Morning. A customer wants the right front corner for a rear-drive sports car: steering knuckle, suspension arms, wheel bearing and brake, delivered as one assembly that bolts on at their plant. They'll take 40,000 a year. We make chassis parts, but we can't balance rotating parts in house, so keep that in mind. Aim for about €260 a corner, built and tested, and no more than 31 kg.

The wheels are fixed: five M12 x 1.25 studs on 114.3 mm, 66 mm centre bore, from 16 x 6.5J ET40 up to 17 x 7J ET45 with 215/55 tyres. The 16 inch wheel leaves the brake a circle of 180 mm radius. The body people will put their brackets where you need them, with M10 bolts on the body and M14 on the subframe. The damper comes with a fork for an M14 bolt. Their tie rod end has a 1 in 8 taper, 15.5 mm at the big end, with an M12 x 1.25 thread. The brake hose is M10 x 1, and their ABS sensor reads across 1.5 mm at most.

Each front wheel carries up to 4,500 N standing. It has to take a 1 g stop and a 1 g bend without lasting damage. We need 60 mm of wheel travel each way from ride height, and 30 degrees of steer on the inner wheel at ride height, with a proper stop at full lock. The brake should give 1,900 N m at 100 bar with pads of 0.4 friction. The cars run on salted roads, and a garage must be able to change the wheel bearing without splitting any ball joints.

The designer's answer:

**What the tyre does to the corner**

The wheel stands on 4,500 N; I size for 5,000 N to keep a tenth in hand. A 215/55 R17 tyre has a radius of 334 mm, so a 1 g stop asks 5,000 × 0.334 = 1,670 N m of the brake, and a 1 g bend tips the hub with the same moment, before weight shifts to the front and outer wheels. Those two cases, and the static load through the spring, set most sizes. I measure everything from the wheel's mounting face, inboard.

**Where the upper ball goes**

The first choice is whether the upper ball joint sits inside the wheel or above the tyre. Inside a 16 inch wheel it could stand about 150 mm above the hub. With the lower load ball 112 mm below the hub, that is 262 mm of spacing, and a 1 g bend puts 5,000 × (334 − 112) / 262 = 4.2 kN on the upper arm. Above the tyre, at 423 mm, the spacing is 535 mm and the force falls to 2.1 kN. Bush flex also costs half as much camber. I take the high ball.

The price is a gooseneck that has to pass the tyre. The tyre's widest point is 45 + 113 = 158 mm inboard; the neck's face beside it is at 170 mm, so 12 mm remains. The neck there is 51 mm wide and at least 22 mm thick, and 2.1 kN × 145 mm over about 3,600 mm³ gives 85 MPa. Forged 6061-T6 yields at 275 MPa, so aluminium will do. Ductile iron would weigh 2.6 times as much for the same shape, and 31 kg doesn't leave room for that.

**Two lower links instead of one arm**

I want the steering axis close to the wheel. A single lower arm puts the axis through its ball. Two separate links put it where their lines cross, with no metal there. With the body brackets set so that the links lie about 35 degrees apart, the lines cross roughly 80 mm inboard. A real ball there would carry a boot of 28.6 mm radius, reaching to about 51 mm, and the disc's inboard face is at 56 mm. So two links it is, with their balls at 130 and 150 mm.

The narrow angle makes braking the worst case for the links. I estimate 16 kN of push in the rear, curved link and 13.5 kN of pull in the straight one, to be confirmed on the rig. The straight link's pull acts about 45 mm above the middle of its ball end, some 610 N m, so that end is 30 mm deep and 54 mm wide.

The damper's fork takes hold of the straight link 92 mm from the ball. The inner bush is at 320 mm, so the damper sees 5,000 × 320 / 228 = 7.0 kN. The car therefore hangs in this one ball joint, which gets a 35 mm ball; the other two have 27 mm. The pull tries to draw the ball out of its mouth, so the steel housing closes in to 29.8 mm, 2.6 mm a side under the ball. Its acetal seat offers π(17.5² − 13.9²) = 355 mm², which is 14 MPa.

All the ball studs end in 1 in 8 tapers. Drawn straight into aluminium they would wedge and wear it, so each goes into a pressed steel seat. The customer's tie rod end uses the same seat as my upper joint, which saves a part.

At full lock a peg on the curved link meets a folded 6 mm steel plate on the knuckle. The peg stands 98 mm along a link of 258 mm, so 60 mm of droop lifts it 23 mm along the plate's flange, and the lean of the steering axis may add 6 mm. A flange that ended 11 mm above the peg's place at ride height would lose it beyond 11 × 258 / 98 = 29 mm of droop, so mine runs on for 39 mm. At the top the peg pushes 64 mm above the middle of the plate's two bolts. They stand 40 mm apart, and the upper one takes 5,000 × (64 / 40 + 1 / 2) = 10.5 kN, where an M10 of class 10.9 shears at about 35 kN. I estimate 250 MPa in the plate, against a yield of 355.

**Bearing**

Two rows of fourteen 11 mm balls stand back to back at a 35 degree contact angle. The rows are only 24 mm apart, but their pressure centres are 24 + 2 × 29 × tan 35° = 65 mm apart. A 1 g bend then loads the inboard row with 1,670 / 0.065 = 26 kN.

The cost aim decides the construction. The outboard race is ground straight into the hub, which saves a ring, and the hub's soft end is rolled over the single inner ring, which saves a nut and keeps the preload. The outer ring bolts to the knuckle with four M12 bolts. Evenly spaced, one would hide behind the lug of the rear ball joint, so I put them at 45, 135, 255 and 345 degrees.

A magnetic ring turns behind a thin stainless cap, and the ABS sensor reads through it: 0.4 + 0.5 + 0.3 = 1.2 mm.

**Brake**

A fixed caliper needs cylinders outboard of the disc. Even a piston only 30 mm long there would end 12 mm beyond the wheel's mounting face before its cylinder has a floor, and it doubles the bores to machine. A floating caliper needs only fingers, which end 3 mm beyond the face, and one bore. It wins on room and on cost.

One 54 mm piston at 100 bar pushes with 22.9 kN. Two faces at 0.4 friction and 119 mm radius give 2,180 N m. The disc is 296 mm across and 24 mm thick, vented, and the caliper's bridge passes over it within 173 mm. Both pads push on the trailing post of the carrier, so the carrier's bolts stand close under the abutments, 156 mm apart.

**Making it**

At 40,000 a year, dies pay for themselves. Knuckle, wishbone and links are forged, aged to T6 and machined mainly where other parts fit or need room; they need draft, round edges and stock on the seats. The hub and outer ring are forged in C45, turned, induction hardened on the raceways and ground. Disc, carrier and caliper are sand cast, the last two in ductile iron. The gap between the caliper's fingers lets the boring tool reach the cylinder.

Since we can't balance, both friction faces of the disc are ground in one holding, the core is kept even, and balancing is bought in. Studs, pins and the peg are cold headed, brackets and guard are pressed from sheet, and rubber and acetal parts are moulded. Bolts, nuts, balls, hoses, lip seal and sensor are bought. The flange bolts and nuts have black zinc flake against salt; the sheet steel brackets and guard are painted.

**Putting it together**

Taper seats and the load joint go into the knuckle first. The hub unit is built on the bench, then bolted on over the splash guard, followed by the sensor. The wishbone, curved link and straight link follow with their nuts and split pins, then stop plate and hose bracket. The disc slides on, the carrier is bolted down, the pads go in and the caliper drops over them. Hoses and a leak test finish it; the brake is bled on the car. It ships as one assembly, which five bush bolts, the tie rod, the anti-roll bar's link, the brake hose and the sensor's plug join to the car.

**Check against the brief**

- Mass 31 kg: 27.6 kg as modelled. The larger hub unit and the thicker caliper and carrier may add no more than 3.4 kg, to be worked out with them.
- Wheels and tyres: met for tyre and circle, with 12 mm beside the tyre's widest point and the brake inside 173 mm of the 180 mm allowed; the thicker bridge must stay inside the 180. The fingers pass the mounting face by 3 mm, so I need the wheels' drawings to check the spokes.
- Given bolts, threads and tie rod taper: met, with sleeve bores of 10.2 and 14.4 mm and a seat of 15.5 mm at 1 in 8. The damper's fork must span 56 mm, to be agreed.
- Standing load 4,500 N: not fully shown. At 5,000 N I estimate 100 MPa in the straight link, against a yield of 275, but the load joint's acetal bears its 14 MPa constantly, near a hot brake, and its creep must be worked out.
- Wheel travel 60 mm: met. The upper arm is the limit, and 24 degrees of tilt on 197 mm gives over 70 mm each way. Travel combined with full lock is to be tested.
- Steer 30 degrees: I estimate 35 at ride height, to be tested once the body brackets are fixed. By my sums the face of the stop plate's flange catches the peg over the full 60 mm of droop, to be tested with it. The stop is sized for 5,000 N, but above about 3,500 N the plate may slip 0.25 mm in its bolt holes, once, until the bolts bear, which they can by the sum above. The customer's greatest steering force must confirm the 5,000 N.
- Brake torque 1,900 N m: missed for strength. The torque is there, 2,180 N m, but at 100 bar I expect the caliper's throat fillets and the carrier's corners to pass the iron's yield locally and set once; to be tested. A brake mustn't yield at its working pressure, so the caliper needs a thicker bridge, to be worked out within the 7 mm still free under the wheel, and larger throat fillets, with the outer pad's plate bevelled to clear them.
- 1 g stop: missed at the brake's carrier. The links aren't shown to hold: their 16 and 13.5 kN leave out the weight that shifts forward, so their stress must be worked out with the car's wheelbase and centre of gravity. One edge of the carrier's disc slot may just reach the iron's yield. The carrier must be thicker there and at its corners, enough to stay below yield at 100 bar too, which adds some weight. That and the fatigue life of every piece are to be tested.
- 1 g bend: missed at the wheel bearing. The hardest-pressed ball carries about 10 kN, and I estimate 4,400 MPa at its contact, against the 4,200 MPa usually allowed. Larger balls would need a larger hub unit. Moving the rows apart isn't enough: if the centre of gravity stands at 0.3 of the track, the outer wheel carries 1 + 2 × 0.3 = 1.6 times as much, the pressure centres must be 65 × (4,400 / 4,200)³ × 1.6 = 120 mm apart, and the hub unit runs into the rear ball joint. So it must have larger balls on a larger circle as well, sized once I have the car's track and centre of gravity. The rig must then show whether the races dent.
- ABS gap 1.5 mm: 1.2 mm nominal, but not shown at the limits. Paint and scatter may bring it to about 1.44 mm, so the tolerances from ring to sensor must be added up.
- Bearing change: all four bolts can be reached with the ball joints made up, and must stay so round the larger hub unit. Tool room beside the damper is to be tried on the car.
- Salt: missed on the hub, outer ring, bush steel, ball studs, circlips, boot rings, stop peg, hose block and its stud, which are only blackened and need zinc flake outside their running faces and fits. The other coatings are chosen, to be tested.
- Cost €260: not costed; suppliers' quotes must settle it. The floating caliper, the race in the hub, the rolled end and the shared taper seats serve it; bought-in balancing and the larger hub unit work against it.

The model below still has the small hub unit and the thinner caliper and carrier, with the smaller throat fillets and no bevel on the outer pad's plate. The steel named under salt is still only blackened. All this holds up its release, as do the open points above.

design.py (build123d, millimetres) builds the pieces and their assembly, and ends with product, the parts list, where each made piece names the folder of its shop programs. Its other words: bodies: what moves as one, the first standing still; joins: how the copies of a body hold; joints: a tree, each at 0 in the pose drawn; stops: copies that meet at the end of a range; followers: pushed along until they touch; cables: drawn only; order: each copy with the way it comes from, and how far; show: about six seconds of the product at work; stands: false if it is held, hung or bolted down; mounted: what a wall, door or bench holds; pushed: stays until it is moved on; bends: pressed aside as the other moves; part_of: the larger machine; yearly: how many are made in a year; spec: the ratings, loads, sizes and flows of such a product. Part 1 of 2:

FILE: design.py
"""Right front suspension corner: knuckle, wishbone, two lower links, hub unit and floating-caliper disc brake."""
import functools
from collections import namedtuple
from math import copysign, cos, pi, radians, sin, tan

from build123d import *


# Wheel frame: origin in the middle of the wheel face, x forward, y up, z outboard.
WHEEL = Pos(0, 0, 183) * Rot(90, 0, 0)
FORGE_DRAFT, CAST_DRAFT, STOCK, PRESS, LIGHT_PRESS = 5, 3, 1.5, 0.09, 0.05
SLOPE = tan(radians(FORGE_DRAFT))

# Wheel face: 5 x 114.3, M12 x 1.25 studs, 66 pilot; the neck clears ETRTO rims from 16 x 6.5J ET40 to 17 x 7J ET45
STUDS, STUD_CIRCLE, STUD_D, STUD_NECK, STUD_OUT, FINE = 5, 114.3, 12, 13, 25, 1.25
PILOT_D, DISC_PILOT_D = 66, 68
PILOT_FILLET, PILOT_CHAMFER = 2, 2.5  # the root of the hub's flange, and the disc's edge that clears it

# Disc, 296 x 24
DISC_R, DISC_FRONT, DISC_BACK, CHEEK, HAT = 148, -32, -56, 8.5, 7
DISC_MID = (DISC_FRONT + DISC_BACK) / 2
VENT_R, RIBS, RIB_W, JACK_HOLE, DISC_HOLE = 94, 54, 5, (-48, 0), 13.5

# Hub unit
FLANGE_R, FLANGE_BACK, LAND_R, SPINDLE_R, HUB_END, SPINDLE_FILLET, BEAD_FILLET = 69, -18, 28, 17.5, -74.5, 2, 1
BALL_D, BALLS, PITCH_R, ROWS = 11, 14, 29, (-35, -59)
# Two angular-contact rows, back to back: groove radius, contact angle, and the squeeze at each contact once the inner ring is home
RACE, CONTACT, PRELOAD = 5.75, 35, 0.005
RACE_R, RACE_Z = ((RACE - BALL_D / 2 + PRELOAD) * part(radians(CONTACT)) for part in (cos, sin))
INNER_RACES, OUTER_RACES = ((ROWS[0] + shift, ROWS[1] - shift) for shift in (-RACE_Z, RACE_Z))
GROOVE_R, BORE_R = PITCH_R + RACE_R - RACE, PITCH_R - RACE_R + RACE
INNER_FRONT, INNER_BACK = -47, -70
OUTER_R, OUTER_FRONT, OUTER_BACK, OUTER_FLANGE, SEAL_R, SEAL_BACK = 41, -24, -77, (-48, -60), 35, -29
# The bolts stand in a trapezium, so that a socket passes the rear ball joint
HUB_BOLT_R, HUB_BOLT_ANGLES = 56, (45, 135, 255, 345)
HUB_BOLTS = [(HUB_BOLT_R * cos(radians(a)), HUB_BOLT_R * sin(radians(a))) for a in HUB_BOLT_ANGLES]
GUARD_T, GUARD_HOLE, CAP_T, CAP_DEPTH = 1, 83.5, 0.5, 8
ENCODER_GAP, SENSOR_GAP = 0.4, 0.3  # on each side of the cap, through which the sensor reads

# Ball joint: origin at the ball's centre, the stud points to -z
JOINT_BALL, BALL_FLAT, SEAT_R, HOUSING_D = 27, 13, 16, 38
TAPER_TOP, TAPER_END, LUG_TOP, LUG_BOTTOM = -24, -44, -26, -48
# Both ends of the 1 in 8 taper, thread, heights of split pin and tip, the steel seat's outside, the nut's flats, degrees of tilt
Stud = namedtuple("Stud", "neck small thread pitch pin end seat flats tilt")
UPPER_STUD, LOWER_STUD = Stud(15.5, 13, 12, FINE, -61.5, -66, 19, 17, 24), Stud(18, 15.5, 14, 1.5, -63.5, -68, 22, 22, 21)
BOSS_TOP, SHOULDER, BOSS_BOTTOM, HOUSING_FLANGE_D, RELIEF_D = 16, 13, -5, 44, 66
SEAT_GAP, SEAT_SHOULDER, SEAT_TOP, PLATE_D, PLATE_T, O_RING_R = 0.4, 11.5, 15.5, 34, 2, 12.5
CUP_BAND = 7  # how far above the ball's centre the housing backs the seat cup against side loads
GATE_SINK = 0.7  # a flat on each seat half keeps its gate's stub off the housing's bore
SKIRT_R, SKIRT_END, RIM_R, BOOT_RING = 18.8, -14, 18.5, (20, -10.9, -12.9)
SKIRT_GROOVES = [(18, BOSS_BOTTOM, -7), (17.5, -10, -13)]  # for circlip and boot: radius, from, to
# The car hangs in the load joint: all round its ball it is larger by GROW, and its steel bowl closes in under the ball
GROW = 4
# By growth: the housing's floor under the seat ring, from the wall inward, and its mouth, from the skirt's end upward
FLOORS = {0: [(SEAT_R, -6), (12.75, -6)], GROW: [(SEAT_R + GROW, -7.4, 10), (14.9, -13.3)]}
MOUTHS = {0: [(16.5, SKIRT_END), (12.75, -8)], GROW: [(16.8, SKIRT_END - GROW)]}

# Bush, for an M10 or an M14 bolt
Bush = namedtuple("Bush", "eye_r width bore sleeve wall ends")
SMALL, LARGE, SHELL_T = Bush(20, 33, 30, 17, 3.4, (-24, 23)), Bush(33, 40, 50, 26, 5.8, (-28, 28)), 1.5


def joint(x, y, z, lean, tip=0):
    """A ball joint in the wheel frame: its top leans forward and tips inboard; its y points inboard."""
    return Pos(x, y, z) * Rot(0, 0, -lean) * Rot(-90 - tip, 0, 0)


# Knuckle
PARTING, TOP_PARTING, HUB_SEAT, EAR_FACE, BACK_FACE = -80, -147, OUTER_FLANGE[1] - GUARD_T, -76, -92
TOP_LEAN, TOP_TIP, LOW_LEAN = 5, 10, 15
UPPER = joint(64, 423, -129, TOP_LEAN, TOP_TIP)
LOWER = joint(-7, -116, -130, LOW_LEAN)
LOAD = LOWER * Pos(0, 0, GROW)
REAR = joint(-50, -11, -150, LOW_LEAN)
TIE_ROD = joint(86, -133, -116, LOW_LEAN) * Rot(0, 180, 0)  # the rod end goes in from below, clear of the brake
SIDE_CUT_W, SIDE_CUT_RUN, LOAD_LUG = 20, 64, (SHOULDER + GROW, BOSS_BOTTOM - GROW)
# joint, height of the face, the side that it looks to, how far past the joint's axis it is cut
LOW_FACES = [(LOAD, LOAD_LUG[0], 1, 27.5), (LOAD, LOAD_LUG[1], -1, 27.5), (REAR, LUG_TOP, 1, 27), (REAR, LUG_BOTTOM, -1, 27),
             (TIE_ROD, LUG_TOP, 1, 20), (TIE_ROD, LUG_BOTTOM, -1, 20)]
TOP_FACES = [(UPPER, LUG_TOP, 1, 42), (UPPER, LUG_BOTTOM, -1, 14)]
TAPER_SEATS = [(UPPER, UPPER_STUD), (TIE_ROD, UPPER_STUD), (REAR, LOWER_STUD)]
# y, rear and front edge, z of the parting, outboard half, inboard half at the rear and at the front edge
NECK = [(46, -48, 30, PARTING, 12, 12, 12), (72, -48, 29, PARTING, 12, 18, 16), (97, -47, 30, -86, 14, 25, 21), (119, -44.5, 34, -104, 13, 26, 17),
        (140, -41.5, 40, -122, 12, 25, 12), (160, -39.5, 43, -136, 12, 24, 9), (180, -38, 45, -149, 12, 23, 8), (197, -35.5, 43, -160, 12, 21, 8),
        (220, -30, 36, -170, 11, 19, 8), (247, -21.5, 34, -178, 11, 17, 10), (278, -13, 38, -181, 11, 15, 11), (309, -3.5, 46, -177, 11, 14, 11),
        (338, 7.5, 55, -164, 11, 14, 12), (362, 21.5, 64, -150, 10, 13, 12), (378, 33.5, 72.5, TOP_PARTING, 10, 9, 9), (390, 48, 76, TOP_PARTING, 10, 7, 7)]
NECK_EYE, NECK_EYE_SIZE, NECK_EYE_DEPTHS = Pos(29, 181) * Rot(0, 0, 105), (21, 16), (-125, -180)
# The sensor's nose stands in a hole in the floor of the hub bore
SENSOR, SENSOR_BOLT_R, SENSOR_READS_R, SENSOR_THREAD, SENSOR_D, SENSOR_SEAT_W = Rot(0, 0, 90), 54, 30, 16, 10, 20
HUB_FLOOR, FLOOR_HOLE_R = -80, 17
DRAIN, DRAIN_D = (0, -37.5), 6  # lets water out at the bottom of the hub bore

# Wishbone: x, y, width and height along its middle; the legs drop toward the bushes
WISHBONE = UPPER * Rot(0, 0, -25)
REACH, DROP, WISHBONE_EYES, WISHBONE_LUG = 190, 54, (-94, 152), Pos(-88, 192, -39)
WISHBONE_ROWS = [(-94, 190, 27, 20), (-94, 162, 25, 19), (-94, 134, 24, 18), (-94, 106, 24, 18), (-89, 80, 24, 19), (-72, 57, 24, 20),
                 (-52, 35, 26, 22), (-30, 11, 34, 21), (0, -4, 46, 19), (32, 6, 36, 21), (61, 26, 26, 22), (90, 56, 23, 21),
                 (116, 90, 22, 19), (137, 125, 22, 18), (149, 160, 24, 19), (152, 190, 27, 20)]

STRAIGHT_YAW, CURVED_YAW, CURVED_TWIST = 146, 160, Rot(0, -10, 0) * Rot(-25, 0, 0)
STRAIGHT = LOWER * Rot(0, 0, STRAIGHT_YAW) * Rot(90, 0, 0)
CURVED = REAR * Rot(0, 0, CURVED_YAW) * CURVED_TWIST
STRAIGHT_EYE, CURVED_EYE, DAMPER_EYE = (320, 19), (257, 23), (92, -13)  # the damper's bush lies behind the disc
ROLL_EYE, ROLL_HOLE, ROLL_W = (166, 37), 12.2, 33  # for the anti-roll bar's link
PEG, PEG_THREAD, PEG_R, PEG_LENGTH = Pos(77, 26) * Rot(0, 0, -12) * Rot(-90, 0, 0), 16, 7.5, 60

# Brake frame: y runs out through the middle of the pads
BRAKE = Rot(0, 0, -71)
PAD_GAP, LINING_T, PAD_T, PAD_R, PAD_PEGS, PAD_PEG_D = 0.2, 8.8, 5, 147, [(-30, 120), (30, 120)], 10
CLAW = DISC_FRONT + PAD_GAP + LINING_T + PAD_T
PISTON_FACE = DISC_BACK - PAD_GAP - LINING_T - PAD_T
THROAT_R, CARRIER_FACE, CARRIER_SLOT = 151, -12, (-29, -59)
ABUTMENT, EAR_TIP, EAR_SLOT, ABUTMENT_FOOT, CARRIER_TOP, CARRIER_END, GATE_FLAT = 60, 70, (118, 131), 104, 146, 99, 98
CLIP_T, CLIP_W, CLIP_BEND = 0.4, CARRIER_FACE - CARRIER_SLOT[0], 2.4
CLIP_MIDDLES = (CARRIER_FACE - CLIP_W / 2, EAR_FACE + CLIP_W / 2)
# Each clip's jaws grip a land between two milled recesses, and so stand back from the disc
JAW_LAND, JAW_RECESS, JAW_RECESS_D, JAW_RECESS_W = 12, (57.3, 112.5), 20, 4
# The carrier's bolts stand close under the abutments, and its inner tie bar arches over the knuckle's hub ring
CARRIER_BOLTS, TIE_ARCH_R, PINS = [(-78, 102), (78, 102)], 72.5, [(-86, 134.5), (86, 134.5)]
PIN_D, PIN_LENGTH, PIN_BORE_DEPTH, ARM_FACES, ARM_SEAT_W = 10, 51, 32, (-97, -107), 26
CLAW_T, CLAW_PAD = 21, (108, 132)
# Each pin boot snaps into a groove in the carrier and one on its pin
PIN_BOOT_D, PIN_BOOT_DEPTH, PIN_BOOT_GROOVE, PIN_GROOVE, PIN_BOOT_LIP = 13.6, 4, (16, 2), (11.6, 5, 8), 5.5
# Cylinder
CYLINDER_Y, CYLINDER_D, MOUTH, BORE_END, BORE_FLOOR, PISTON_LENGTH = 119, 54, -79, -116, -119, 45
# Diameter and floor of the seal's groove, of the relief that it bends into to draw the piston back, and of the boot's groove and mouth
GROOVE_W, GROOVES = 4.3, [(60.4, -93), (55.6, -92.4), (63.8, -85), (61.6, -81)]
PORT, PORT_FACE, BLEEDER, BLEEDER_FACE, BLEEDER_DEPTH = (12, 108), -134, (-23.7, 127.2), -140, 12

# Hose bracket
BRACKET = Pos(12, 160, -119.5) * Rot(-33, 0, 0)
BRACKET_T, BRACKET_BOLTS, BRACKET_WINDOW = 2, [(17, 3), (17, -18)], (-45, -8)
BRACKET_RIBS, RIB_HEIGHT = [((-9, 2), (18, 5), 0), ((-27, -7), (14, 3), -20)], 1.5  # middle, flat top, angle
BRACKET_OUTLINE = [(-53, 16), (-33, 15, 10), (-9, 18), (14, 14.5), (15, 11, 1.5), (25, 10, 6), (26, -29, 8), (-4, -28), (-48, -18), (-58, -18)]
# Flanges: from, to, angle of the fold, outline of the leg (along the fold, away from it)
BRACKET_FLANGES = [((-53, 16), (-58, -18), -90, [(0, 0), (34.4, 0), (34.4, 24, 5), (0, 24, 3)]),
                   ((-48, -18), (-4, -28), 75, [(0, 0), (45.1, 0), (45.1, 4, 2), (0, 4, 2)]),
                   ((14, 14.5), (-9, 18), 90, [(0, 0), (23.3, 0), (23.3, 4, 2), (0, 4, 2)])]
BLOCK_STUD, BLOCK_TURN, BLOCK_PIN, HOSE_D = (6.5, 10), -120, (0, -16), 10.5
BLOCK_HOLES = [((0, 0), 6.1), (BLOCK_PIN, 4.3)]  # for the welded stud, and for the pin that keeps the block from turning

# Steering stop: a Z section on the knuckle's rear ear. x runs down, y outboard; the peg meets the long inboard flange
STOP_PLATE = Pos(-149, -29, -84) * Rot(0, 0, -4) * Rot(0, -90, 0) * Rot(0, 0, -90)
STOP_T, STOP_BEND, STOP_HALF, STOP_TOP, STOP_END, STOP_FOOT = 6, 6, 11, -68, 38, (-36, 26)  # the peg climbs toward the top in droop
STOP_BOLTS, STOP_HOLE, STOP_THREAD, FULL_LOCK = [(-14, 0), (26, 0)], 10.5, 22, 0.5
STOP_OUTLINE = [(STOP_TOP, -STOP_HALF), (STOP_END, -STOP_HALF), (STOP_END, STOP_HALF, 6), *[(x, STOP_HALF) for x in STOP_FOOT[::-1]], (STOP_FOOT[0], 6, 4), (STOP_TOP, 6, 4)]
STOP_FLANGES = [(a, b, angle, [(0, 0), (abs(b[0] - a[0]), 0), (abs(b[0] - a[0]), *far), (0, *near)])
                for (a, b), angle, far, near in ((STOP_OUTLINE[:2], 90, (13, 8), (11, 4)), (STOP_OUTLINE[3:5], -90, (14, 5), (14, 5)))]


def outline(corners):
    """A face through corners (x, y) or (x, y, radius)."""
    area = sum(a[0] * b[1] - a[1] * b[0] for a, b in zip(corners, [*corners[1:], corners[0]]))
    with BuildSketch() as sketch:
        Polygon(*[c[:2] for c in corners[::1 if area > 0 else -1]], align=None)
        for x, y, *radius in corners:
            if radius:
                fillet(sketch.vertices().sort_by_distance((x, y, 0))[0], *radius)
    return sketch.face()


def mirrored(corners):
    """The corners of the +x half, followed by their mirror images."""
    return corners + [(-x, *rest) for x, *rest in reversed(corners) if x]


def turned(profile):
    """A solid round about Z from corners (r, z)."""
    with BuildPart() as part:
        with BuildSketch(Plane.XZ):
            add(outline(profile))
        revolve(axis=Axis.Z)
    return part.part


def ring(r0, r1, z0, z1):
    return turned([(r0, z0), (r1, z0), (r1, z1), (r0, z1)])


def prism(corners, z0, z1):
    return Solid.extrude(Pos(0, 0, z0) * outline(corners), (0, 0, z1 - z0))


def pad(corners, z0, z1, edge, draft=FORGE_DRAFT):
    """An outline at z0 that narrows by its draft toward z1, where its edge is round."""
    with BuildPart() as part:
        extrude(outline(corners), abs(z1 - z0), taper=draft)
        fillet(part.edges().group_by(Axis.Z)[-1], edge)
        if z1 < z0:
            mirror(about=Plane.XY, mode=Mode.REPLACE)
    return Pos(0, 0, z0) * part.part


def slab(corners, parting, up, down, edge):
    return pad(corners, parting, parting + up, edge) + pad(corners, parting, parting - down, edge)


def boss(r, parting, up, down, edge=2):
    return turned([(0, parting + up), (r - up * SLOPE, parting + up, edge), (r, parting), (r - down * SLOPE, parting - down, edge), (0, parting - down)])


def barrel(r, half):
    """A boss that lies in the parting: its ends are cones, for draft."""
    tip = half + 1.5 * r * SLOPE
    return turned([(0, tip), (r, half, 2), (r, -half, 2), (0, -tip)])


def section(u0, u1, v0, v1, up, down0, down1, edge):
    """A forged bar's section: widest on the parting from (u0, v0) to (u1, v1), drafted both ways."""
    lean = 1.5 * SLOPE
    return outline([(u0, v0), (u0 + down0 * lean, v0 - down0, edge), (u1 - down1 * lean, v1 - down1, edge),
                    (u1, v1), (u1 - up * lean, v1 + up, edge), (u0 + up * lean, v0 + up, edge)])


def lug(reach, r, half, back, draft=FORGE_DRAFT):
    """A forged tongue that stands off the parting along +Z, round about a hole along Y."""
    tip, slope = reach + r, tan(radians(draft))
    flare = tip * slope
    with BuildPart() as part:
        with BuildSketch(Plane.XZ):
            add(outline(mirrored([(r + flare - back * slope, -back, 5), (r + flare, 0), (r, tip, r - 1)])))
        extrude(amount=half + flare + 1, both=True)
        with BuildSketch(Plane.YZ):
            add(outline(mirrored([(half + flare - (back + 1) * slope, -back - 1), (half + flare, 0), (half - slope, tip + 1)])))
        extrude(amount=r + flare + 1, both=True, mode=Mode.INTERSECT)
        fillet([e for e in part.edges() if abs(e.center().Z) > 0.01 and abs((e % 0.5).Y) < 0.5], 2.5)
    return part.part


def side_cut(height, side, past):
    """The room beside a lug's face, open toward +y of its joint."""
    with BuildPart() as part:
        with BuildSketch(Plane.XZ.offset(past)):
            with Locations((0, height + side * SIDE_CUT_W / 2)):
                SlotCenterToCenter(SIDE_CUT_RUN, SIDE_CUT_W)
        extrude(amount=-90)
    return part.part


def grown(corners, grow):
    """Corners (r, z) of a ball joint's piece, for a ball that is larger by grow all round."""
    return [(r and r + grow, z and z + copysign(grow, z), *radius) for r, z, *radius in corners]


def socket():
    """The room for a ball joint's housing in an arm."""
    return turned([(0, 40), (25, 40), (25, BOSS_TOP), (HOUSING_FLANGE_D / 2 + 0.25, BOSS_TOP), (HOUSING_FLANGE_D / 2 + 0.25, SHOULDER),
                   (HOUSING_D / 2, SHOULDER), (HOUSING_D / 2, BOSS_BOTTOM), (RELIEF_D / 2, BOSS_BOTTOM), (RELIEF_D / 2, -35), (0, -35)])


def fold(start, end, angle, t, r):
    """Where a flange's leg lies: the sheet is 0 to t thick and is bent with a radius of r, to the right of start-end."""
    along = (Vector(end) - Vector(start)).normalized()
    edge = Location(Plane(origin=(*start, t), x_dir=along, z_dir=(0, 0, -1)))
    centre = -r if angle > 0 else t + r
    return edge, centre, edge * Pos(0, 0, centre) * Rot(-angle, 0, 0) * Pos(0, 0, -centre)


def flange(start, end, angle, leg, t, r):
    """The bend and the leg of a flange."""
    edge, centre, place = fold(start, end, angle, t, r)
    root = Face(Wire.make_polygon([(0, 0, 0), (leg[1][0], 0, 0), (leg[1][0], 0, t), (0, 0, t)]))
    return edge * Solid.revolve(root, abs(angle), Axis((0, 0, centre), (-angle, 0, 0))), place * prism(leg, 0, t)


def sheet(corners, flanges, t, r):
    """A plate with flanges, bent with a radius of r."""
    return prism(corners, 0, t) + [piece for row in flanges for piece in flange(*row, t, r)]


BRACKET_SIDE = BRACKET * fold(*BRACKET_FLANGES[0][:3], BRACKET_T, BRACKET_T)[2]
BLOCK = BRACKET_SIDE * Pos(BLOCK_STUD) * Rot(0, 180, 0) * Rot(0, 0, BLOCK_TURN)
EAR_BOLTS = [tuple((BRAKE * Pos(p)).position)[:2] for p in CARRIER_BOLTS]
SENSOR_NOSE, SENSOR_BOLT = (tuple((SENSOR * Pos(r, 0)).position)[:2] for r in (SENSOR_READS_R, SENSOR_BOLT_R))
# Spot faces: place and diameter
EAR_SPOT_D = 38
BACK_SPOTS = [(p, 28) for p in HUB_BOLTS] + [(p, EAR_SPOT_D) for p in EAR_BOLTS]
SENSOR_SEAT = (SENSOR_READS_R - 2, SENSOR_BOLT_R + 2)


def on_parting(place, height, parting, lean):
    """A lug's root: on the parting, under the point at that height of a joint's axis; and how far that point stands off."""
    x, y, z = (place * Pos(0, 0, height)).position
    return Pos(x, y, parting) * Rot(0, 0, -lean) * Rot(0, 180 * (z < parting), 0), abs(z - parting)


def neck_pocket():
    """Its floor slopes with the neck."""
    with BuildPart() as part:
        add(pad([(-24, 92, 9), (22, 92, 9), (27, 142, 9), (-24, 142, 9)], -60, -130, 2))
        split(bisect_by=Plane(Pos(0, 119, -100) * Rot(-35, 0, 0)))
        fillet(part.faces().sort_by(Axis.Z)[0].edges(), 3)
    return part.part


def neck_funnel():
    """The rounded-in mouth of the oval hole."""
    with BuildPart() as part:
        for z, wider in ((-131, 15), (-144, -1)):
            with BuildSketch(Pos(*tuple(NECK_EYE.position)[:2], z) * Rot(-33, 0, 0)):
                SlotOverall(NECK_EYE_SIZE[0] + wider + 4, NECK_EYE_SIZE[1] + wider, rotation=NECK_EYE.orientation.Z)
        loft()
    return part.part

@functools.cache
def knuckle_forging():
    web = [(-120, -12, 10), (-124, -66, 10), (-80, -74, 15), (-42, -92, 20), (-38, -110, 8), (20, -125, 8), (34, -92, 15), (70, -112, 20),
           (116, -122, 10), (143, -30, 17), (68, -4, 25), (64, 22, 10), (21, 60, 10), (-45, 50, 20), (-72, 2, 20)]
    spine = [(-60, 0, 20), (-92, -30, 10), (-78, -66, 10), (-36, -84, 20), (-30, -106, 8), (14, -116, 8), (28, -80, 20),
             (108, -114, 10), (114, -94, 10), (56, -50, 15), (50, 0, 20)]
    upper_ear = [(62, 10, 5), (60, 59, 30), (96, 114, 16), (58, 132, 16), (50, 82, 10), (33, 82, 10), (26, 102, 3), (16, 45, 5)]
    stop_ear = [(*tuple((STOP_PLATE * Pos(x, 0, STOCK + 1)).position)[:2], 4) for x in (-29, STOP_END + 2)] + [(-55, -78, 10), (-55, 8, 10)]
    lug_middle, lug_half = (LUG_TOP + LUG_BOTTOM) / 2, (LUG_TOP - LUG_BOTTOM) / 2 + STOCK
    with BuildPart() as part:
        # Hub ring on a web that runs out to the ears, with a boss for each bolt
        back = PARTING - BACK_FACE + STOCK
        add([slab(web, PARTING, 3, 10, 2.5), pad(spine, PARTING, PARTING + 11, 4), boss(71, PARTING, HUB_SEAT + STOCK - PARTING, back, 3),
             *[Pos(p) * boss(15.5, PARTING, EAR_FACE + STOCK - PARTING, back) for p in EAR_BOLTS], slab(stop_ear, PARTING, 6.5, 17, 2.5)])
        # The carrier's upper ear is as deep as the ring and curves into the neck; both ears leave the inner pad its way in
        add(slab(upper_ear, PARTING, 3, back, 2.5))
        # Lugs for the two lower joints and the tie rod
        lugs = [(LOAD, sum(LOAD_LUG) / 2, 27 + GROW, (LOAD_LUG[0] - LOAD_LUG[1]) / 2 + STOCK), (REAR, lug_middle, 24, lug_half), (TIE_ROD, lug_middle, 17, lug_half)]
        add([root * lug(reach, r, half, 12) for place, height, r, half in lugs for root, reach in [on_parting(place, height, PARTING, LOW_LEAN)]])
        # Gooseneck with two pads for the hose bracket; top boss with its locating pips
        root, reach = on_parting(UPPER, lug_middle, TOP_PARTING, TOP_LEAN)
        add([Solid.make_loft([Plane.XZ.offset(-y) * section(x0, x1, z, z, up, d0, d1, 5.5).outer_wire() for y, x0, x1, z, up, d0, d1 in NECK]),
             *[BRACKET * Pos(p) * turned([(0, 0), (5, 0, 1), (9.5, -5.5), (0, -5.5)]) for p in BRACKET_BOLTS],
             root * lug(reach, 20.5, lug_half + 2.5, 9, 3), root * Pos(0, 0.5) * lug(reach - 18, 22.5, 4, 6),
             root * Pos(0, 2) * turned([(0, reach + 23), (5, reach + 23, 2), (7.5, reach + 14), (0, reach + 14)])])
        # Pocket at the neck's root, and the hub bore with its pierced floor
        floor = HUB_FLOOR + STOCK
        add([neck_pocket(), neck_funnel(),
             turned([(0, -55), (OUTER_R - 2, -55), (OUTER_R - 4.5, floor, 3), (FLOOR_HOLE_R + 0.2, floor), (FLOOR_HOLE_R, PARTING), (FLOOR_HOLE_R + 2.5, -105), (0, -105)])], mode=Mode.SUBTRACT)
    return part.part


def make_knuckle():
    with BuildPart() as part:
        add(knuckle_forging())
        # Faces: hub seat, spot faces for the bolts, both sides of each lug, seats for the steering stop and the sensor
        add([ring(0, 72, HUB_SEAT, HUB_SEAT + 5), *[Pos(p) * ring(0, EAR_SPOT_D / 2, EAR_FACE, EAR_FACE + 20) for p in EAR_BOLTS],
             *[Pos(p) * ring(0, d / 2, BACK_FACE, BACK_FACE - 20) for p, d in BACK_SPOTS],
             *[place * side_cut(*cut) for place, *cut in LOW_FACES], *[place * Rot(0, 0, 180) * side_cut(*cut) for place, *cut in TOP_FACES],
             STOP_PLATE * prism(mirrored([(60, -25), (60, 25)]), 0, 10)], mode=Mode.SUBTRACT)
        with BuildSketch(SENSOR * Pos(sum(SENSOR_SEAT) / 2, 0, BACK_FACE)):
            SlotCenterToCenter(SENSOR_SEAT[1] - SENSOR_SEAT[0], SENSOR_SEAT_W)
        extrude(amount=-20, mode=Mode.SUBTRACT)
        # Bores and holes
        add([ring(0, OUTER_R, HUB_SEAT, OUTER_BACK - 1), ring(0, OUTER_R - 0.3, OUTER_BACK, HUB_FLOOR), LOAD * ring(0, HOUSING_D / 2 + GROW, *LOAD_LUG),
             *[place * ring(0, stud.seat / 2, LUG_TOP, LUG_BOTTOM) for place, stud in TAPER_SEATS],
             *[Pos(p) * ring(0, d / 2, HUB_SEAT, BACK_FACE - 1) for places, d in ((HUB_BOLTS + EAR_BOLTS, 13), ([SENSOR_NOSE], SENSOR_D)) for p in places],
             Pos(DRAIN) * ring(0, DRAIN_D / 2, HUB_FLOOR, BACK_FACE - 2),
             Pos(SENSOR_BOLT) * ring(0, 3, BACK_FACE - 1, BACK_FACE + SENSOR_THREAD), *[BRACKET * Pos(p) * ring(0, 3, 1, -30) for p in BRACKET_BOLTS],
             *[STOP_PLATE * Pos(p) * ring(0, 5, 1, -STOP_THREAD) for p in STOP_BOLTS]], mode=Mode.SUBTRACT)
        with BuildSketch(Plane.XY.offset(NECK_EYE_DEPTHS[0])):
            with Locations(NECK_EYE):
                SlotOverall(*NECK_EYE_SIZE)
        extrude(amount=NECK_EYE_DEPTHS[1] - NECK_EYE_DEPTHS[0], mode=Mode.SUBTRACT)
    return part.part


def droop(y):
    """The height of the wishbone's parting."""
    return -DROP * (1 - cos(pi * min(max(y / REACH, 0), 1))) / 2


WISHBONE_BUSHES = [Pos(x, REACH, -DROP) * Rot(0, turn, 0) for x, turn in zip(WISHBONE_EYES, (-90, 90))]


@functools.cache
def wishbone_forging():
    path, wires = Edge.make_spline([Vector(row[:2]) for row in WISHBONE_ROWS], tangents=[(0, -1, 0), (0, 1, 0)]), []
    for x, y, width, height in WISHBONE_ROWS:
        plane = Plane(origin=(x, y), x_dir=Vector(0, 0, 1).cross(way := path.tangent_at(Vector(x, y))), z_dir=way)
        rise = plane.x_dir.Y * width / 2
        wires.append(plane * section(-width / 2, width / 2, droop(y - rise), droop(y + rise), *[height / 2] * 3, 5).outer_wire())
    with BuildPart() as part:
        add(Solid.make_loft(wires))
        add(turned([(0, BOSS_TOP + STOCK), (23.5, BOSS_TOP + STOCK, 3), (27, 0), (26, BOSS_BOTTOM - 3, 2), (0, BOSS_BOTTOM - 3)]))
        with Locations(*WISHBONE_BUSHES):
            add(barrel(SMALL.eye_r, SMALL.width / 2 + 1))
        # A locating lug on the rear eye
        add(WISHBONE_LUG * pad(mirrored([(6, -6, 2.5), (6, 6, 2.5)]), 0, 12, 1.5))
    return part.part


def make_wishbone():
    with BuildPart() as part:
        add(wishbone_forging())
        add(socket(), mode=Mode.SUBTRACT)
        with Locations(*WISHBONE_BUSHES):
            add(eye_room(SMALL), mode=Mode.SUBTRACT)
    return part.part


def eye_room(bush):
    """A bush's bore and the faces at its ends."""
    r, end = bush.eye_r + 2, bush.width / 2
    return turned([(0, end + 5), (r, end + 5), (r, end), (bush.bore / 2, end), (bush.bore / 2, -end), (r, -end), (r, -end - 5), (0, -end - 5)])


def eye_boss():
    return boss(LARGE.eye_r + 1, 0, *[LARGE.width / 2 + STOCK] * 2)


# The ball end is deeper than its taper seat, and the nut lies in a recess
STRAIGHT_JOINT, BALL_END_R, BALL_END_BOTTOM, NUT_RECESS_D = Rot(-90, 0, 0), 27, -56, 33


def link_shank():
    """From the ball end round the damper's eye; it widens toward the ball, where braking bends it most."""
    side = [(5, BALL_END_BOTTOM, 5), (38, BALL_END_BOTTOM, 60), (70, LUG_BOTTOM + 0.6, 40), (100, LUG_BOTTOM + 0.6, 12), (120, -10, 10), (147, -4, 4), (147, 10, 4),
            (79, 30, 36), (37, LUG_TOP - 0.6, 25), (5, LUG_TOP - 0.6, 5)]
    wide, narrow = 25, 19.5
    with BuildPart() as part:
        extrude(outline(side), wide + 1, taper=FORGE_DRAFT)
        add(Plane.XZ * prism([(0, wide), (24, wide, 40), (48, narrow, 30), (150, narrow), (150, 30), (0, 30)], -60, 60), mode=Mode.SUBTRACT)
        walls = part.faces().filter_by_position(Axis.Z, 1, narrow - 1)
        fillet(walls.edges().filter_by_position(Axis.Z, narrow - 1, wide + 1), 3)
        mirror(about=Plane.XY)
    return part.part


@functools.cache
def straight_link_forging():
    beam = [(-8, LUG_BOTTOM, 6), (100, -48, 250), (317, 4, 6), (312, 29, 6), (226, 15, 300), (105, -1, 150), (45, LUG_TOP, 50), (-8, LUG_TOP, 6)]
    hollow = [(124, -34, 4), (282, 1.5, 4), (279, 17, 4), (226, 8, 300), (134, -2, 4)]
    gusset = [(122, -8, 5), (240, 8, 5), (238, 17, 4), (190, 19, 28), (176, 44, 6), (154, 44, 6), (144, 12, 15), (120, 2, 4)]
    flare = [(266, -6, 4), (285, -3, 30), (324, -14, 4), (306, 51, 4), (278, 22.5, 20), (262, 18, 4)]  # from the beam into the inner eye
    with BuildPart() as part:
        add(slab(gusset, 0, 8, 8, 2.5))
        for shape, blend in ((Pos(ROLL_EYE) * boss(16, 0, 13, 13), 2.5), (slab(beam, 0, 14, 14, 3), 2.5), (Pos(STRAIGHT_EYE) * eye_boss(), 2)):
            add(shape)
            fillet(part.edges(Select.NEW), blend)
        add(slab(flare, 0, 13, 13, 3))
        for side in (1, -1):
            add(pad(hollow, 15 * side, 6 * side, 2.5, 8), mode=Mode.SUBTRACT)
        add(STRAIGHT_JOINT * Pos(0, 0, (LUG_TOP + BALL_END_BOTTOM) / 2) * barrel(BALL_END_R, (LUG_TOP - BALL_END_BOTTOM) / 2 + 0.5))
        add([link_shank(), Pos(DAMPER_EYE) * eye_boss()])
        add(Pos(ROLL_EYE) * boss(12.5, 0, ROLL_W / 2 + STOCK, ROLL_W / 2 + STOCK, 1.5))
    return part.part


def make_straight_link():
    with BuildPart() as part:
        add(straight_link_forging())
        with Locations(STRAIGHT_EYE, DAMPER_EYE):
            add(eye_room(LARGE), mode=Mode.SUBTRACT)
        with Locations(ROLL_EYE):
            add(ring(0, ROLL_HOLE / 2, -20, 20), mode=Mode.SUBTRACT)
            for side in (1, -1):
                add(ring(0, 14, side * ROLL_W / 2, side * 20), mode=Mode.SUBTRACT)
        add(STRAIGHT_JOINT * ring(0, BALL_END_R + 2, LUG_TOP, LUG_TOP + 5), mode=Mode.SUBTRACT)
        add(STRAIGHT_JOINT * ring(0, NUT_RECESS_D / 2, LUG_BOTTOM, BALL_END_BOTTOM - 5), mode=Mode.SUBTRACT)
        add(STRAIGHT_JOINT * ring(0, LOWER_STUD.seat / 2, LUG_TOP, LUG_BOTTOM), mode=Mode.SUBTRACT)
    return part.part


CURVED_JOINT = CURVED_TWIST.inverse()


@functools.cache
def curved_link_forging():
    bow = [(-18, -18, 15), (45, -22, 80), (110, -56, 110), (178, -60, 90), (229, -37, 80), (283, 14, 13), (238, 47, 10), (208, -9, 70),
           (150, -20, 90), (92, -5, 24), (94, 31, 11), (63, 36, 11), (57, 11, 9), (-18, 18, 15)]
    flute = [(58, -19, 3), (111, -46, 100), (176, -50, 80), (212, -34, 3), (206, -26, 3), (174, -38, 70), (114, -34, 90), (62, -10, 3)]
    with BuildPart() as part:
        add(slab(bow, 0, 15, 15, 8))
        add(Pos(CURVED_EYE) * eye_boss())
        fillet(part.edges(Select.NEW), 3)
        for side in (1, -1):
            add(pad(flute, 15.5 * side, 13.5 * side, 1.5, 30), mode=Mode.SUBTRACT)
        add(turned([(0, 22), (18, 22, 10), (29, 8, 12), (30, 0), (29, -8, 12), (19, -20, 10), (0, -20)]))
    return part.part


def make_curved_link():
    with BuildPart() as part:
        add(curved_link_forging())
        add(CURVED_JOINT * socket(), mode=Mode.SUBTRACT)
        add(Pos(CURVED_EYE) * eye_room(LARGE), mode=Mode.SUBTRACT)
        with Locations(PEG):
            Box(50, 40, 20, align=(Align.CENTER, Align.CENTER, Align.MIN), mode=Mode.SUBTRACT)
            add(ring(0, 5, 0, -PEG_THREAD - 3), mode=Mode.SUBTRACT)
    return part.part


def make_stop_peg():
    with BuildPart() as part:
        add(turned([(0, -PEG_THREAD), (4.2, -PEG_THREAD), (5, 1 - PEG_THREAD), (5, 0), (13.5, 0, 0.5), (13.5, 2.5, 0.5), (10, 3.5), (PEG_R, 3.5),
                    (PEG_R, PEG_LENGTH, PEG_R - 0.5), (0, PEG_LENGTH)]))
        with BuildSketch(Plane.XY.offset(2)):
            RegularPolygon(8.5, 6, major_radius=False)
        extrude(amount=10)
    return part.part


def make_bush_sleeve(bush=SMALL):
    return ring(bush.sleeve / 2 - bush.wall, bush.sleeve / 2, *bush.ends)


def make_bush_shell(bush=SMALL):
    r, bore, rim, end = (bush.bore + PRESS) / 2, bush.bore / 2 - SHELL_T, bush.bore / 2 + 4, bush.width / 2
    return turned([(bore, -end), (r - 0.5, -end), (r, 1.5 - end), (r, end), (rim, end), (rim, end + SHELL_T), (bore, end + SHELL_T)])


def make_bush_rubber(bush=SMALL):
    r, bore, rim, face, back = bush.sleeve / 2, bush.bore / 2 - SHELL_T, bush.bore / 2 + 3, bush.width / 2 + SHELL_T, 1 - bush.width / 2
    return turned([(r, back), ((r + bore) / 2, back + 2.5, 1.5), (bore - 0.5, back), (bore, back), (bore, face), (rim, face), (rim, face + 3, 2), (r, face + 3)])


def make_ball_stud(stud=UPPER_STUD, grow=0):
    """A larger ball stands higher on the same shank."""
    neck, small, r = stud.neck / 2 + 0.015, stud.small / 2 + 0.015, stud.thread / 2
    with BuildPart() as part:
        add(turned([(0, 0), (neck, 0), (neck, TAPER_TOP), (small, TAPER_END), (r, TAPER_END - 1), (r, stud.end + 1), (r - 1, stud.end), (0, stud.end)]))
        with Locations((0, 0, grow)):
            Sphere(JOINT_BALL / 2 + grow)
        split(bisect_by=Plane.XY.offset(BALL_FLAT + 2 * grow), keep=Keep.BOTTOM)
        with Locations((0, 0, stud.pin)):
            Cylinder(1.6, 16, rotation=(0, 90, 0), mode=Mode.SUBTRACT)
    return part.part


def housing_profile(rim, grow):
    """The housing's section from the plate's seat round to the ball's mouth; rim: its upper edge."""
    r, (clip, _, clip_end), (boot, start, end) = (HOUSING_D + PRESS) / 2, *SKIRT_GROOVES
    grooves = [(clip, BOSS_BOTTOM), (clip, clip_end), (SKIRT_R, clip_end), (SKIRT_R, start), (boot, start), (boot, end), (SKIRT_R, end)]
    return [*grown([(SEAT_R, SEAT_TOP), (PLATE_D / 2, SEAT_TOP), *rim, (RIM_R, BOSS_TOP), (HOUSING_FLANGE_D / 2, BOSS_TOP), (HOUSING_FLANGE_D / 2, SHOULDER),
                    (r, SHOULDER), (r, BOSS_BOTTOM), *grooves, (SKIRT_R, SKIRT_END)], grow), *MOUTHS[grow], *FLOORS[grow][::-1]]


def make_joint_housing(grow=0):
    top = SEAT_TOP + PLATE_T
    return turned(housing_profile([(PLATE_D / 2, top), (15, top), (15, top + 1.5), (RIM_R, top + 1.5, 1.5)], grow))


def gate_flat(grow, side):
    """The plane of a seat half's flat, drafted from the parting toward that side."""
    return Plane(origin=(SEAT_R + grow - GATE_SINK, 0, 0), z_dir=(1, 0, side * tan(radians(1))))


def make_seat_ring(grow=0):
    r, ((_, *corner), lip) = SEAT_R + grow + LIGHT_PRESS / 2, FLOORS[grow]
    with BuildPart() as part:
        add(turned([(0, -SEAT_GAP), (r, -SEAT_GAP), (r, *corner), lip, (0, lip[1])]))
        Sphere(JOINT_BALL / 2 + grow, mode=Mode.SUBTRACT)
        if grow:  # room for the tilted neck
            add(turned([(0, 0), (lip[0] + lip[1] * tan(radians(LOWER_STUD.tilt)), 0), lip, (0, lip[1])]), mode=Mode.SUBTRACT)
        split(bisect_by=gate_flat(grow, -1), keep=Keep.BOTTOM)
    return part.part


def make_seat_cup(grow=0):
    """An O-ring on its shoulder, squeezed 20 per cent by the plate, presses it on to the ball; its crown stands just clear of the plate."""
    r, o_ring, shoulder, top = SEAT_R + grow + LIGHT_PRESS / 2, O_RING_R + grow / 2, SEAT_SHOULDER + grow, SEAT_TOP + grow - 0.1
    with BuildPart() as part:
        add(turned([(0, 0), (r, 0), (r, CUP_BAND), (o_ring + 2.3, shoulder, 0.5), (o_ring - 2.6, shoulder, 0.5), (o_ring - 3, top), (0, top)]))
        Sphere(JOINT_BALL / 2 + grow, mode=Mode.SUBTRACT)
        split(bisect_by=gate_flat(grow, 1), keep=Keep.BOTTOM)
    return part.part


def make_closing_plate(grow=0):
    return ring(0, PLATE_D / 2 + grow - 0.05, SEAT_TOP + grow, SEAT_TOP + grow + PLATE_T)


def make_joint_boot(stud=UPPER_STUD, grow=0):
    """A wire ring in the groove round its collar clamps it on the housing."""
    r, (groove, top, bottom) = stud.neck / 2 - grow, BOOT_RING
    collar = [(17.1, -10.1), (20.6, -10.1), (20.6, top), (groove, top), (groove, bottom), (20.6, bottom)]
    return turned(grown([*collar, (20.6, -14.5, 3), (24.6, -20.3, 3), (21, -23.7, 2), (r - 0.5, -23.7), (r - 0.5, -21.2), (r + 1.8, -21.2),
                         (r + 2.8, -22.4), (20.5, -22.4, 1), (23, -20, 1.7), (19.2, -14.9, 4), (19.2, -12.9), (17.1, -12.9)], grow))


def make_taper_seat(stud=UPPER_STUD):
    r, rim = (stud.seat + LIGHT_PRESS) / 2, stud.seat / 2 + 2.5
    return turned([(stud.neck / 2, TAPER_TOP), (rim, TAPER_TOP), (rim, LUG_TOP), (r, LUG_TOP), (r, LUG_BOTTOM + 2.5), (r - 0.5, LUG_BOTTOM + 1),
                   (stud.small / 2, LUG_BOTTOM + 1), (stud.small / 2, TAPER_END)])


def raceway(z, side):
    """side: 1 for a groove inside the balls, -1 for one outside them."""
    return Pos(0, 0, z) * Solid.make_torus(PITCH_R + side * RACE_R, RACE)

def hub_round(end):
    """The hub before drilling; end: its inboard end, from the inner ring's seat to the hollow."""
    pilot, seat, race = PILOT_D / 2 - 0.05, SPINDLE_R + 0.02, INNER_RACES[0]
    with BuildPart() as part:
        add(turned([(0, -9), (24, -9, 8), (30, 11), (pilot - 0.5, 11), (pilot, 10.5), (pilot, 2), (DISC_PILOT_D / 2 - 0.03, 1), (DISC_PILOT_D / 2 - 0.03, -HAT, PILOT_FILLET),
                    (FLANGE_R, -HAT), (FLANGE_R, FLANGE_BACK), (46, FLANGE_BACK), (36, -22), (LAND_R, -22, 1.5), (LAND_R, race), (GROOVE_R, race),
                    (GROOVE_R, INNER_FRONT), (seat, INNER_FRONT, SPINDLE_FILLET), (seat, *end[0][1:]), *end[1:], (12, -64), (0, -64)]))
        add(raceway(race, 1), mode=Mode.SUBTRACT)
    return part.part


STUD_PLACES = [Rot(0, 0, 360 / STUDS * k) * Pos(STUD_CIRCLE / 2, 0) for k in range(STUDS)]


def make_hub(end=((SPINDLE_R, INNER_BACK, BEAD_FILLET), (22, INNER_BACK), (22, HUB_END, 3), (12, HUB_END, 3))):
    with BuildPart() as part:
        add(hub_round(end))
        with Locations(*STUD_PLACES):
            add(ring(0, STUD_NECK / 2, -HAT, FLANGE_BACK), mode=Mode.SUBTRACT)
    return part.part


def make_wheel_stud():
    neck, r = (STUD_NECK + PRESS) / 2, STUD_D / 2
    return turned([(0, FLANGE_BACK - 4.5), (9, FLANGE_BACK - 4.5, 1.5), (9, FLANGE_BACK), (neck, FLANGE_BACK), (neck, -HAT - 1), (r, 1 - HAT),
                   (r, STUD_OUT - 1.2), (r - 1.2, STUD_OUT), (0, STUD_OUT)])


def make_inner_ring():
    race, relief = INNER_RACES[1], SPINDLE_FILLET + 0.2
    with BuildPart() as part:
        add(turned([(SPINDLE_R, INNER_FRONT - relief), (SPINDLE_R + relief, INNER_FRONT), (GROOVE_R, INNER_FRONT), (GROOVE_R, race), (LAND_R, race),
                    (LAND_R, INNER_BACK, 0.5), (SPINDLE_R, INNER_BACK, BEAD_FILLET)]))
        add(raceway(race, 1), mode=Mode.SUBTRACT)
    return part.part


def outer_ring_round(flange_r):
    """Seal and cap each have a lead-in, and are pressed home against a step."""
    (front, back), (a, b), cap = OUTER_FLANGE, OUTER_RACES, OUTER_BACK - CAP_T + CAP_DEPTH
    with BuildPart() as part:
        add(turned([(SEAL_R + 0.5, OUTER_FRONT), (OUTER_R - 1, OUTER_FRONT), (OUTER_R + 2, front, 3), (flange_r, front), (flange_r, back), (OUTER_R - 0.03, back),
                    (OUTER_R - 0.03, OUTER_BACK + 1), (OUTER_R - 1, OUTER_BACK), (SEAL_R + 0.5, OUTER_BACK), (SEAL_R, OUTER_BACK + 1), (SEAL_R, cap), (BORE_R, cap),
                    (BORE_R, b), (30.5, b), (30.5, a), (BORE_R, a), (BORE_R, SEAL_BACK), (SEAL_R, SEAL_BACK), (SEAL_R, OUTER_FRONT - 1)]))
        for z in OUTER_RACES:
            add(raceway(z, -1), mode=Mode.SUBTRACT)
    return part.part


# Corners of the flange: angle, distance from the axis, radius
OUTER_LOBES = [(reach * cos(radians(a)), reach * sin(radians(a)), r) for a, reach, r in
               sorted([*[(a, 74, 14) for a in HUB_BOLT_ANGLES], (195, 53, 30)])]


def make_outer_ring():
    with BuildPart() as part:
        add(outer_ring_round(72))
        add(slab(OUTER_LOBES, sum(OUTER_FLANGE) / 2, 40, 40, 1), mode=Mode.INTERSECT)
        with Locations(*HUB_BOLTS):
            add(ring(0, 6, *OUTER_FLANGE), mode=Mode.SUBTRACT)
    return part.part


BALL_PLACES = [Rot(0, 0, 360 / BALLS * k) * Pos(PITCH_R, 0) for k in range(BALLS)]
CAGE_PLACES = [Pos(0, 0, ROWS[0]), Pos(0, 0, ROWS[1]) * Rot(180, 0, 0)]


def cage_ring():
    back = (ROWS[1] - ROWS[0]) / 2 + 0.15
    return turned([(26.2, 0), (30.1, 0), (29.7, back), (26.6, back)])


def make_cage():
    with BuildPart() as part:
        add(cage_ring())
        with Locations(*BALL_PLACES):
            Sphere(BALL_D / 2 + 0.2, rotation=(0, 90, 0), mode=Mode.SUBTRACT)
    return part.part


def make_hub_cap():
    floor, r = OUTER_BACK - CAP_T, SEAL_R + PRESS / 2
    return turned([(0, floor), (r, floor, 2.4), (r, floor + CAP_DEPTH), (r - CAP_T, floor + CAP_DEPTH), (r - CAP_T, OUTER_BACK, 2.4 - CAP_T), (0, OUTER_BACK)])


GUARD_OUTLINE = [(56, 42, 12), (22, 82, 10), (22, 126, 10), (-56, 128, 60), (-118, 52, 100), (-122, -58, 100), (-46, -130, 100), (62, -122, 80),
                 (100, -84, 10), (62, -44, 10), (70, -12, 12)]
# The guard steps back from the disc and has a stiffening bead: radius, depth; its holes let air in to the disc's vents
GUARD_ROWS, GUARD_VENT_D = [(74, 0), (82, 4), (104, 4), (109, 6), (114, 4)], 14
GUARD_VENTS = [(93 * cos(radians(a)), 93 * sin(radians(a))) for a in range(105, 300, 20)]


def guard_face(lift):
    return [(0, HUB_SEAT + lift), *[(r, HUB_SEAT + lift - depth, 5) for r, depth in GUARD_ROWS], (170, HUB_SEAT + lift - GUARD_ROWS[-1][1])]


def make_splash_guard():  # behind the disc
    with BuildPart() as part:
        add(turned(guard_face(GUARD_T) + guard_face(0)[::-1]))
        add(prism(GUARD_OUTLINE, DISC_BACK, PARTING), mode=Mode.INTERSECT)
        Cylinder(GUARD_HOLE / 2, 200, mode=Mode.SUBTRACT)
        for places, d in ((HUB_BOLTS, 13), (GUARD_VENTS, GUARD_VENT_D)):
            with Locations(*places):
                Cylinder(d / 2, 200, mode=Mode.SUBTRACT)
    return part.part


def disc_round(s=0):
    """The disc without vents and holes; s: stock on the faces that are turned."""
    return turned([(DISC_PILOT_D / 2 - s, s), (76, s), (77, s - 1), (80, -36, 3), (88, -36, 6), (92, DISC_FRONT - 1, 4), (100, DISC_FRONT - 1), (101, DISC_FRONT + s),
                   (DISC_R + s, DISC_FRONT + s), (DISC_R + s, DISC_BACK - s), (VENT_R + 1, DISC_BACK - s), (VENT_R, DISC_MID + 1), (73, DISC_MID + 1, 3),
                   (71, -HAT - s), (DISC_PILOT_D / 2 - s, -HAT - s)])


def disc_vents(r):
    """The air between the cheeks, out to r."""
    with BuildPart() as part:
        with BuildSketch(Plane.XY.offset(DISC_BACK + CHEEK)):
            Circle(r)
            Circle(VENT_R - 3, mode=Mode.SUBTRACT)
            with PolarLocations(127, RIBS):
                SlotOverall(52, RIB_W, mode=Mode.SUBTRACT)
        extrude(amount=DISC_FRONT - DISC_BACK - 2 * CHEEK)
    return part.part


def make_disc():
    with BuildPart() as part:
        add(disc_round())
        add(disc_vents(DISC_R + 10), mode=Mode.SUBTRACT)
        chamfer(part.edges().sort_by_distance((0, 0, -HAT))[0], PILOT_CHAMFER)
        with Locations(*STUD_PLACES):
            Cylinder(DISC_HOLE / 2, 2 * HAT, mode=Mode.SUBTRACT)
        with Locations(JACK_HOLE):
            Cylinder(4, 2 * HAT, mode=Mode.SUBTRACT)
    return part.part


def throat(z0, z1, corner):
    """The room in which the disc's rim runs."""
    return turned([(0, z0), (THROAT_R, z0, corner), (THROAT_R, z1, corner), (0, z1)])


# The face on which a pad's end bears, with the slot for its ear
ABUTMENT_LINE = [(ABUTMENT - 6, ABUTMENT_FOOT), (ABUTMENT, ABUTMENT_FOOT, 3), (ABUTMENT, EAR_SLOT[0], 2), (EAR_TIP, EAR_SLOT[0], 3), (EAR_TIP, EAR_SLOT[1], 3),
                 (ABUTMENT, EAR_SLOT[1], 2), (ABUTMENT, CARRIER_TOP + 4)]
ABUTMENT_DEPTHS = (CARRIER_SLOT[0] - 1, CARRIER_SLOT[1] + 1)


@functools.cache
def carrier_casting():
    post = [(CARRIER_END, CARRIER_TOP, 12), (57, CARRIER_TOP, 5)]
    with BuildPart() as part:
        add(pad(mirrored([(64, 81, 12), (81, 95, 15), (CARRIER_END, 126, 20), *post, (57, 93, 4)]), DISC_MID, CARRIER_FACE, 2.5, CAST_DRAFT))
        add(pad(mirrored([(0, 77, TIE_ARCH_R), (46, 60.5, 25), (CARRIER_END, 81, 25), *post, (57, 101, 3), (46, 88, 20)]), DISC_MID, EAR_FACE - STOCK, 2, CAST_DRAFT))
        add(turned([(0, 0), (138, 0), (160, -21, 20), (173, -52), (173, -80), (0, -80)]), mode=Mode.INTERSECT)
        add(throat(*CARRIER_SLOT, 3), mode=Mode.SUBTRACT)
        for side in (1, -1):
            hollow = [(side * x, y, r) for x, y, r in [(63, 94, 3), (73, 94, 4), (88, 123, 3), (77, 128, 3)]]
            add(pad(hollow, CARRIER_FACE + 0.5, CARRIER_FACE - 3.5, 1.2, 12), mode=Mode.SUBTRACT)
    return part.part


def make_carrier():
    with BuildPart() as part:
        add(carrier_casting())
        add(ring(0, 200, EAR_FACE, EAR_FACE - 5), mode=Mode.SUBTRACT)
        split(bisect_by=Plane.YZ.offset(GATE_FLAT), keep=Keep.BOTTOM)  # a flat where the gate comes off
        for z0, z1 in zip(ABUTMENT_DEPTHS, (0, EAR_FACE)):
            add(prism(mirrored(ABUTMENT_LINE), z0, z1), mode=Mode.SUBTRACT)
        with Locations(*mirrored([JAW_RECESS])):
            for z in CLIP_MIDDLES:
                for side in (1, -1):
                    add(ring(0, JAW_RECESS_D / 2, z + side * JAW_LAND / 2, z + side * (JAW_LAND / 2 + JAW_RECESS_W)), mode=Mode.SUBTRACT)
        with Locations(*CARRIER_BOLTS):
            add(ring(0, 6, EAR_FACE, CARRIER_SLOT[1]), mode=Mode.SUBTRACT)
        with Locations(*PINS):
            add(ring(0, PIN_D / 2, EAR_FACE, EAR_FACE + PIN_BORE_DEPTH), mode=Mode.SUBTRACT)
            for d, width in ((PIN_BOOT_D, PIN_BOOT_DEPTH), PIN_BOOT_GROOVE):
                add(ring(0, d / 2, EAR_FACE + PIN_BOOT_DEPTH - width, EAR_FACE + PIN_BOOT_DEPTH), mode=Mode.SUBTRACT)
    return part.part


def cored_bore():
    return Pos(0, CYLINDER_Y) * turned([(0, MOUTH + 1), (25.3, MOUTH + 1), (24.5, BORE_FLOOR, 1.5), (0, BORE_FLOOR)])


@functools.cache
def caliper_casting():
    bridge, claw_face = [(55, 158, 9), (0, 177, 120)], CLAW + CLAW_T
    with BuildPart() as part:
        add(pad(mirrored([(18, 146, 17.5), (18, 98, 13), (55, 98, 19), *bridge]), DISC_MID, claw_face, 3.5, CAST_DRAFT))
        add(pad(mirrored([(55, 120, 9), *bridge]), DISC_MID, -100, 5, CAST_DRAFT))
        add(turned([(0, claw_face + 3), (145, claw_face + 3), (167, -9, 14), (173, DISC_MID), (173, -110), (0, -110)]), mode=Mode.INTERSECT)
        add(Pos(0, CYLINDER_Y) * turned([(0, MOUTH + 5), (39.5, MOUTH + 5), (37, -127, 8), (0, -127)]))
        x, y = PINS[1]
        add(pad(mirrored([(30, y - 24, 20), (x + 12, y - 11, 9), (x + 12, y + 11, 9), (30, y + 16, 20)]), ARM_FACES[0] + STOCK, ARM_FACES[1] - STOCK, 2.5, CAST_DRAFT))
        for place, face in ((PORT, PORT_FACE - STOCK), (BLEEDER, BLEEDER_FACE)):
            add(Pos(place) * turned([(0, -110), (11.5, -110), (10, face, 1.5), (0, face)]))
        add(throat(CLAW + STOCK, MOUTH, 4), mode=Mode.SUBTRACT)
        add(cored_bore(), mode=Mode.SUBTRACT)
        for side in (-1, 1):
            add(Pos(33 * side, 0) * pad(mirrored([(10, y, 8) for y in CLAW_PAD]), CLAW + 3, CLAW - STOCK, 1, 10))
            add(Pos(35 * side, 0) * pad(mirrored([(7.5, 110, 6.5), (7.5, 139, 6.5)]), claw_face + 0.5, claw_face - 3.5, 2.5, 20), mode=Mode.SUBTRACT)
    return part.part
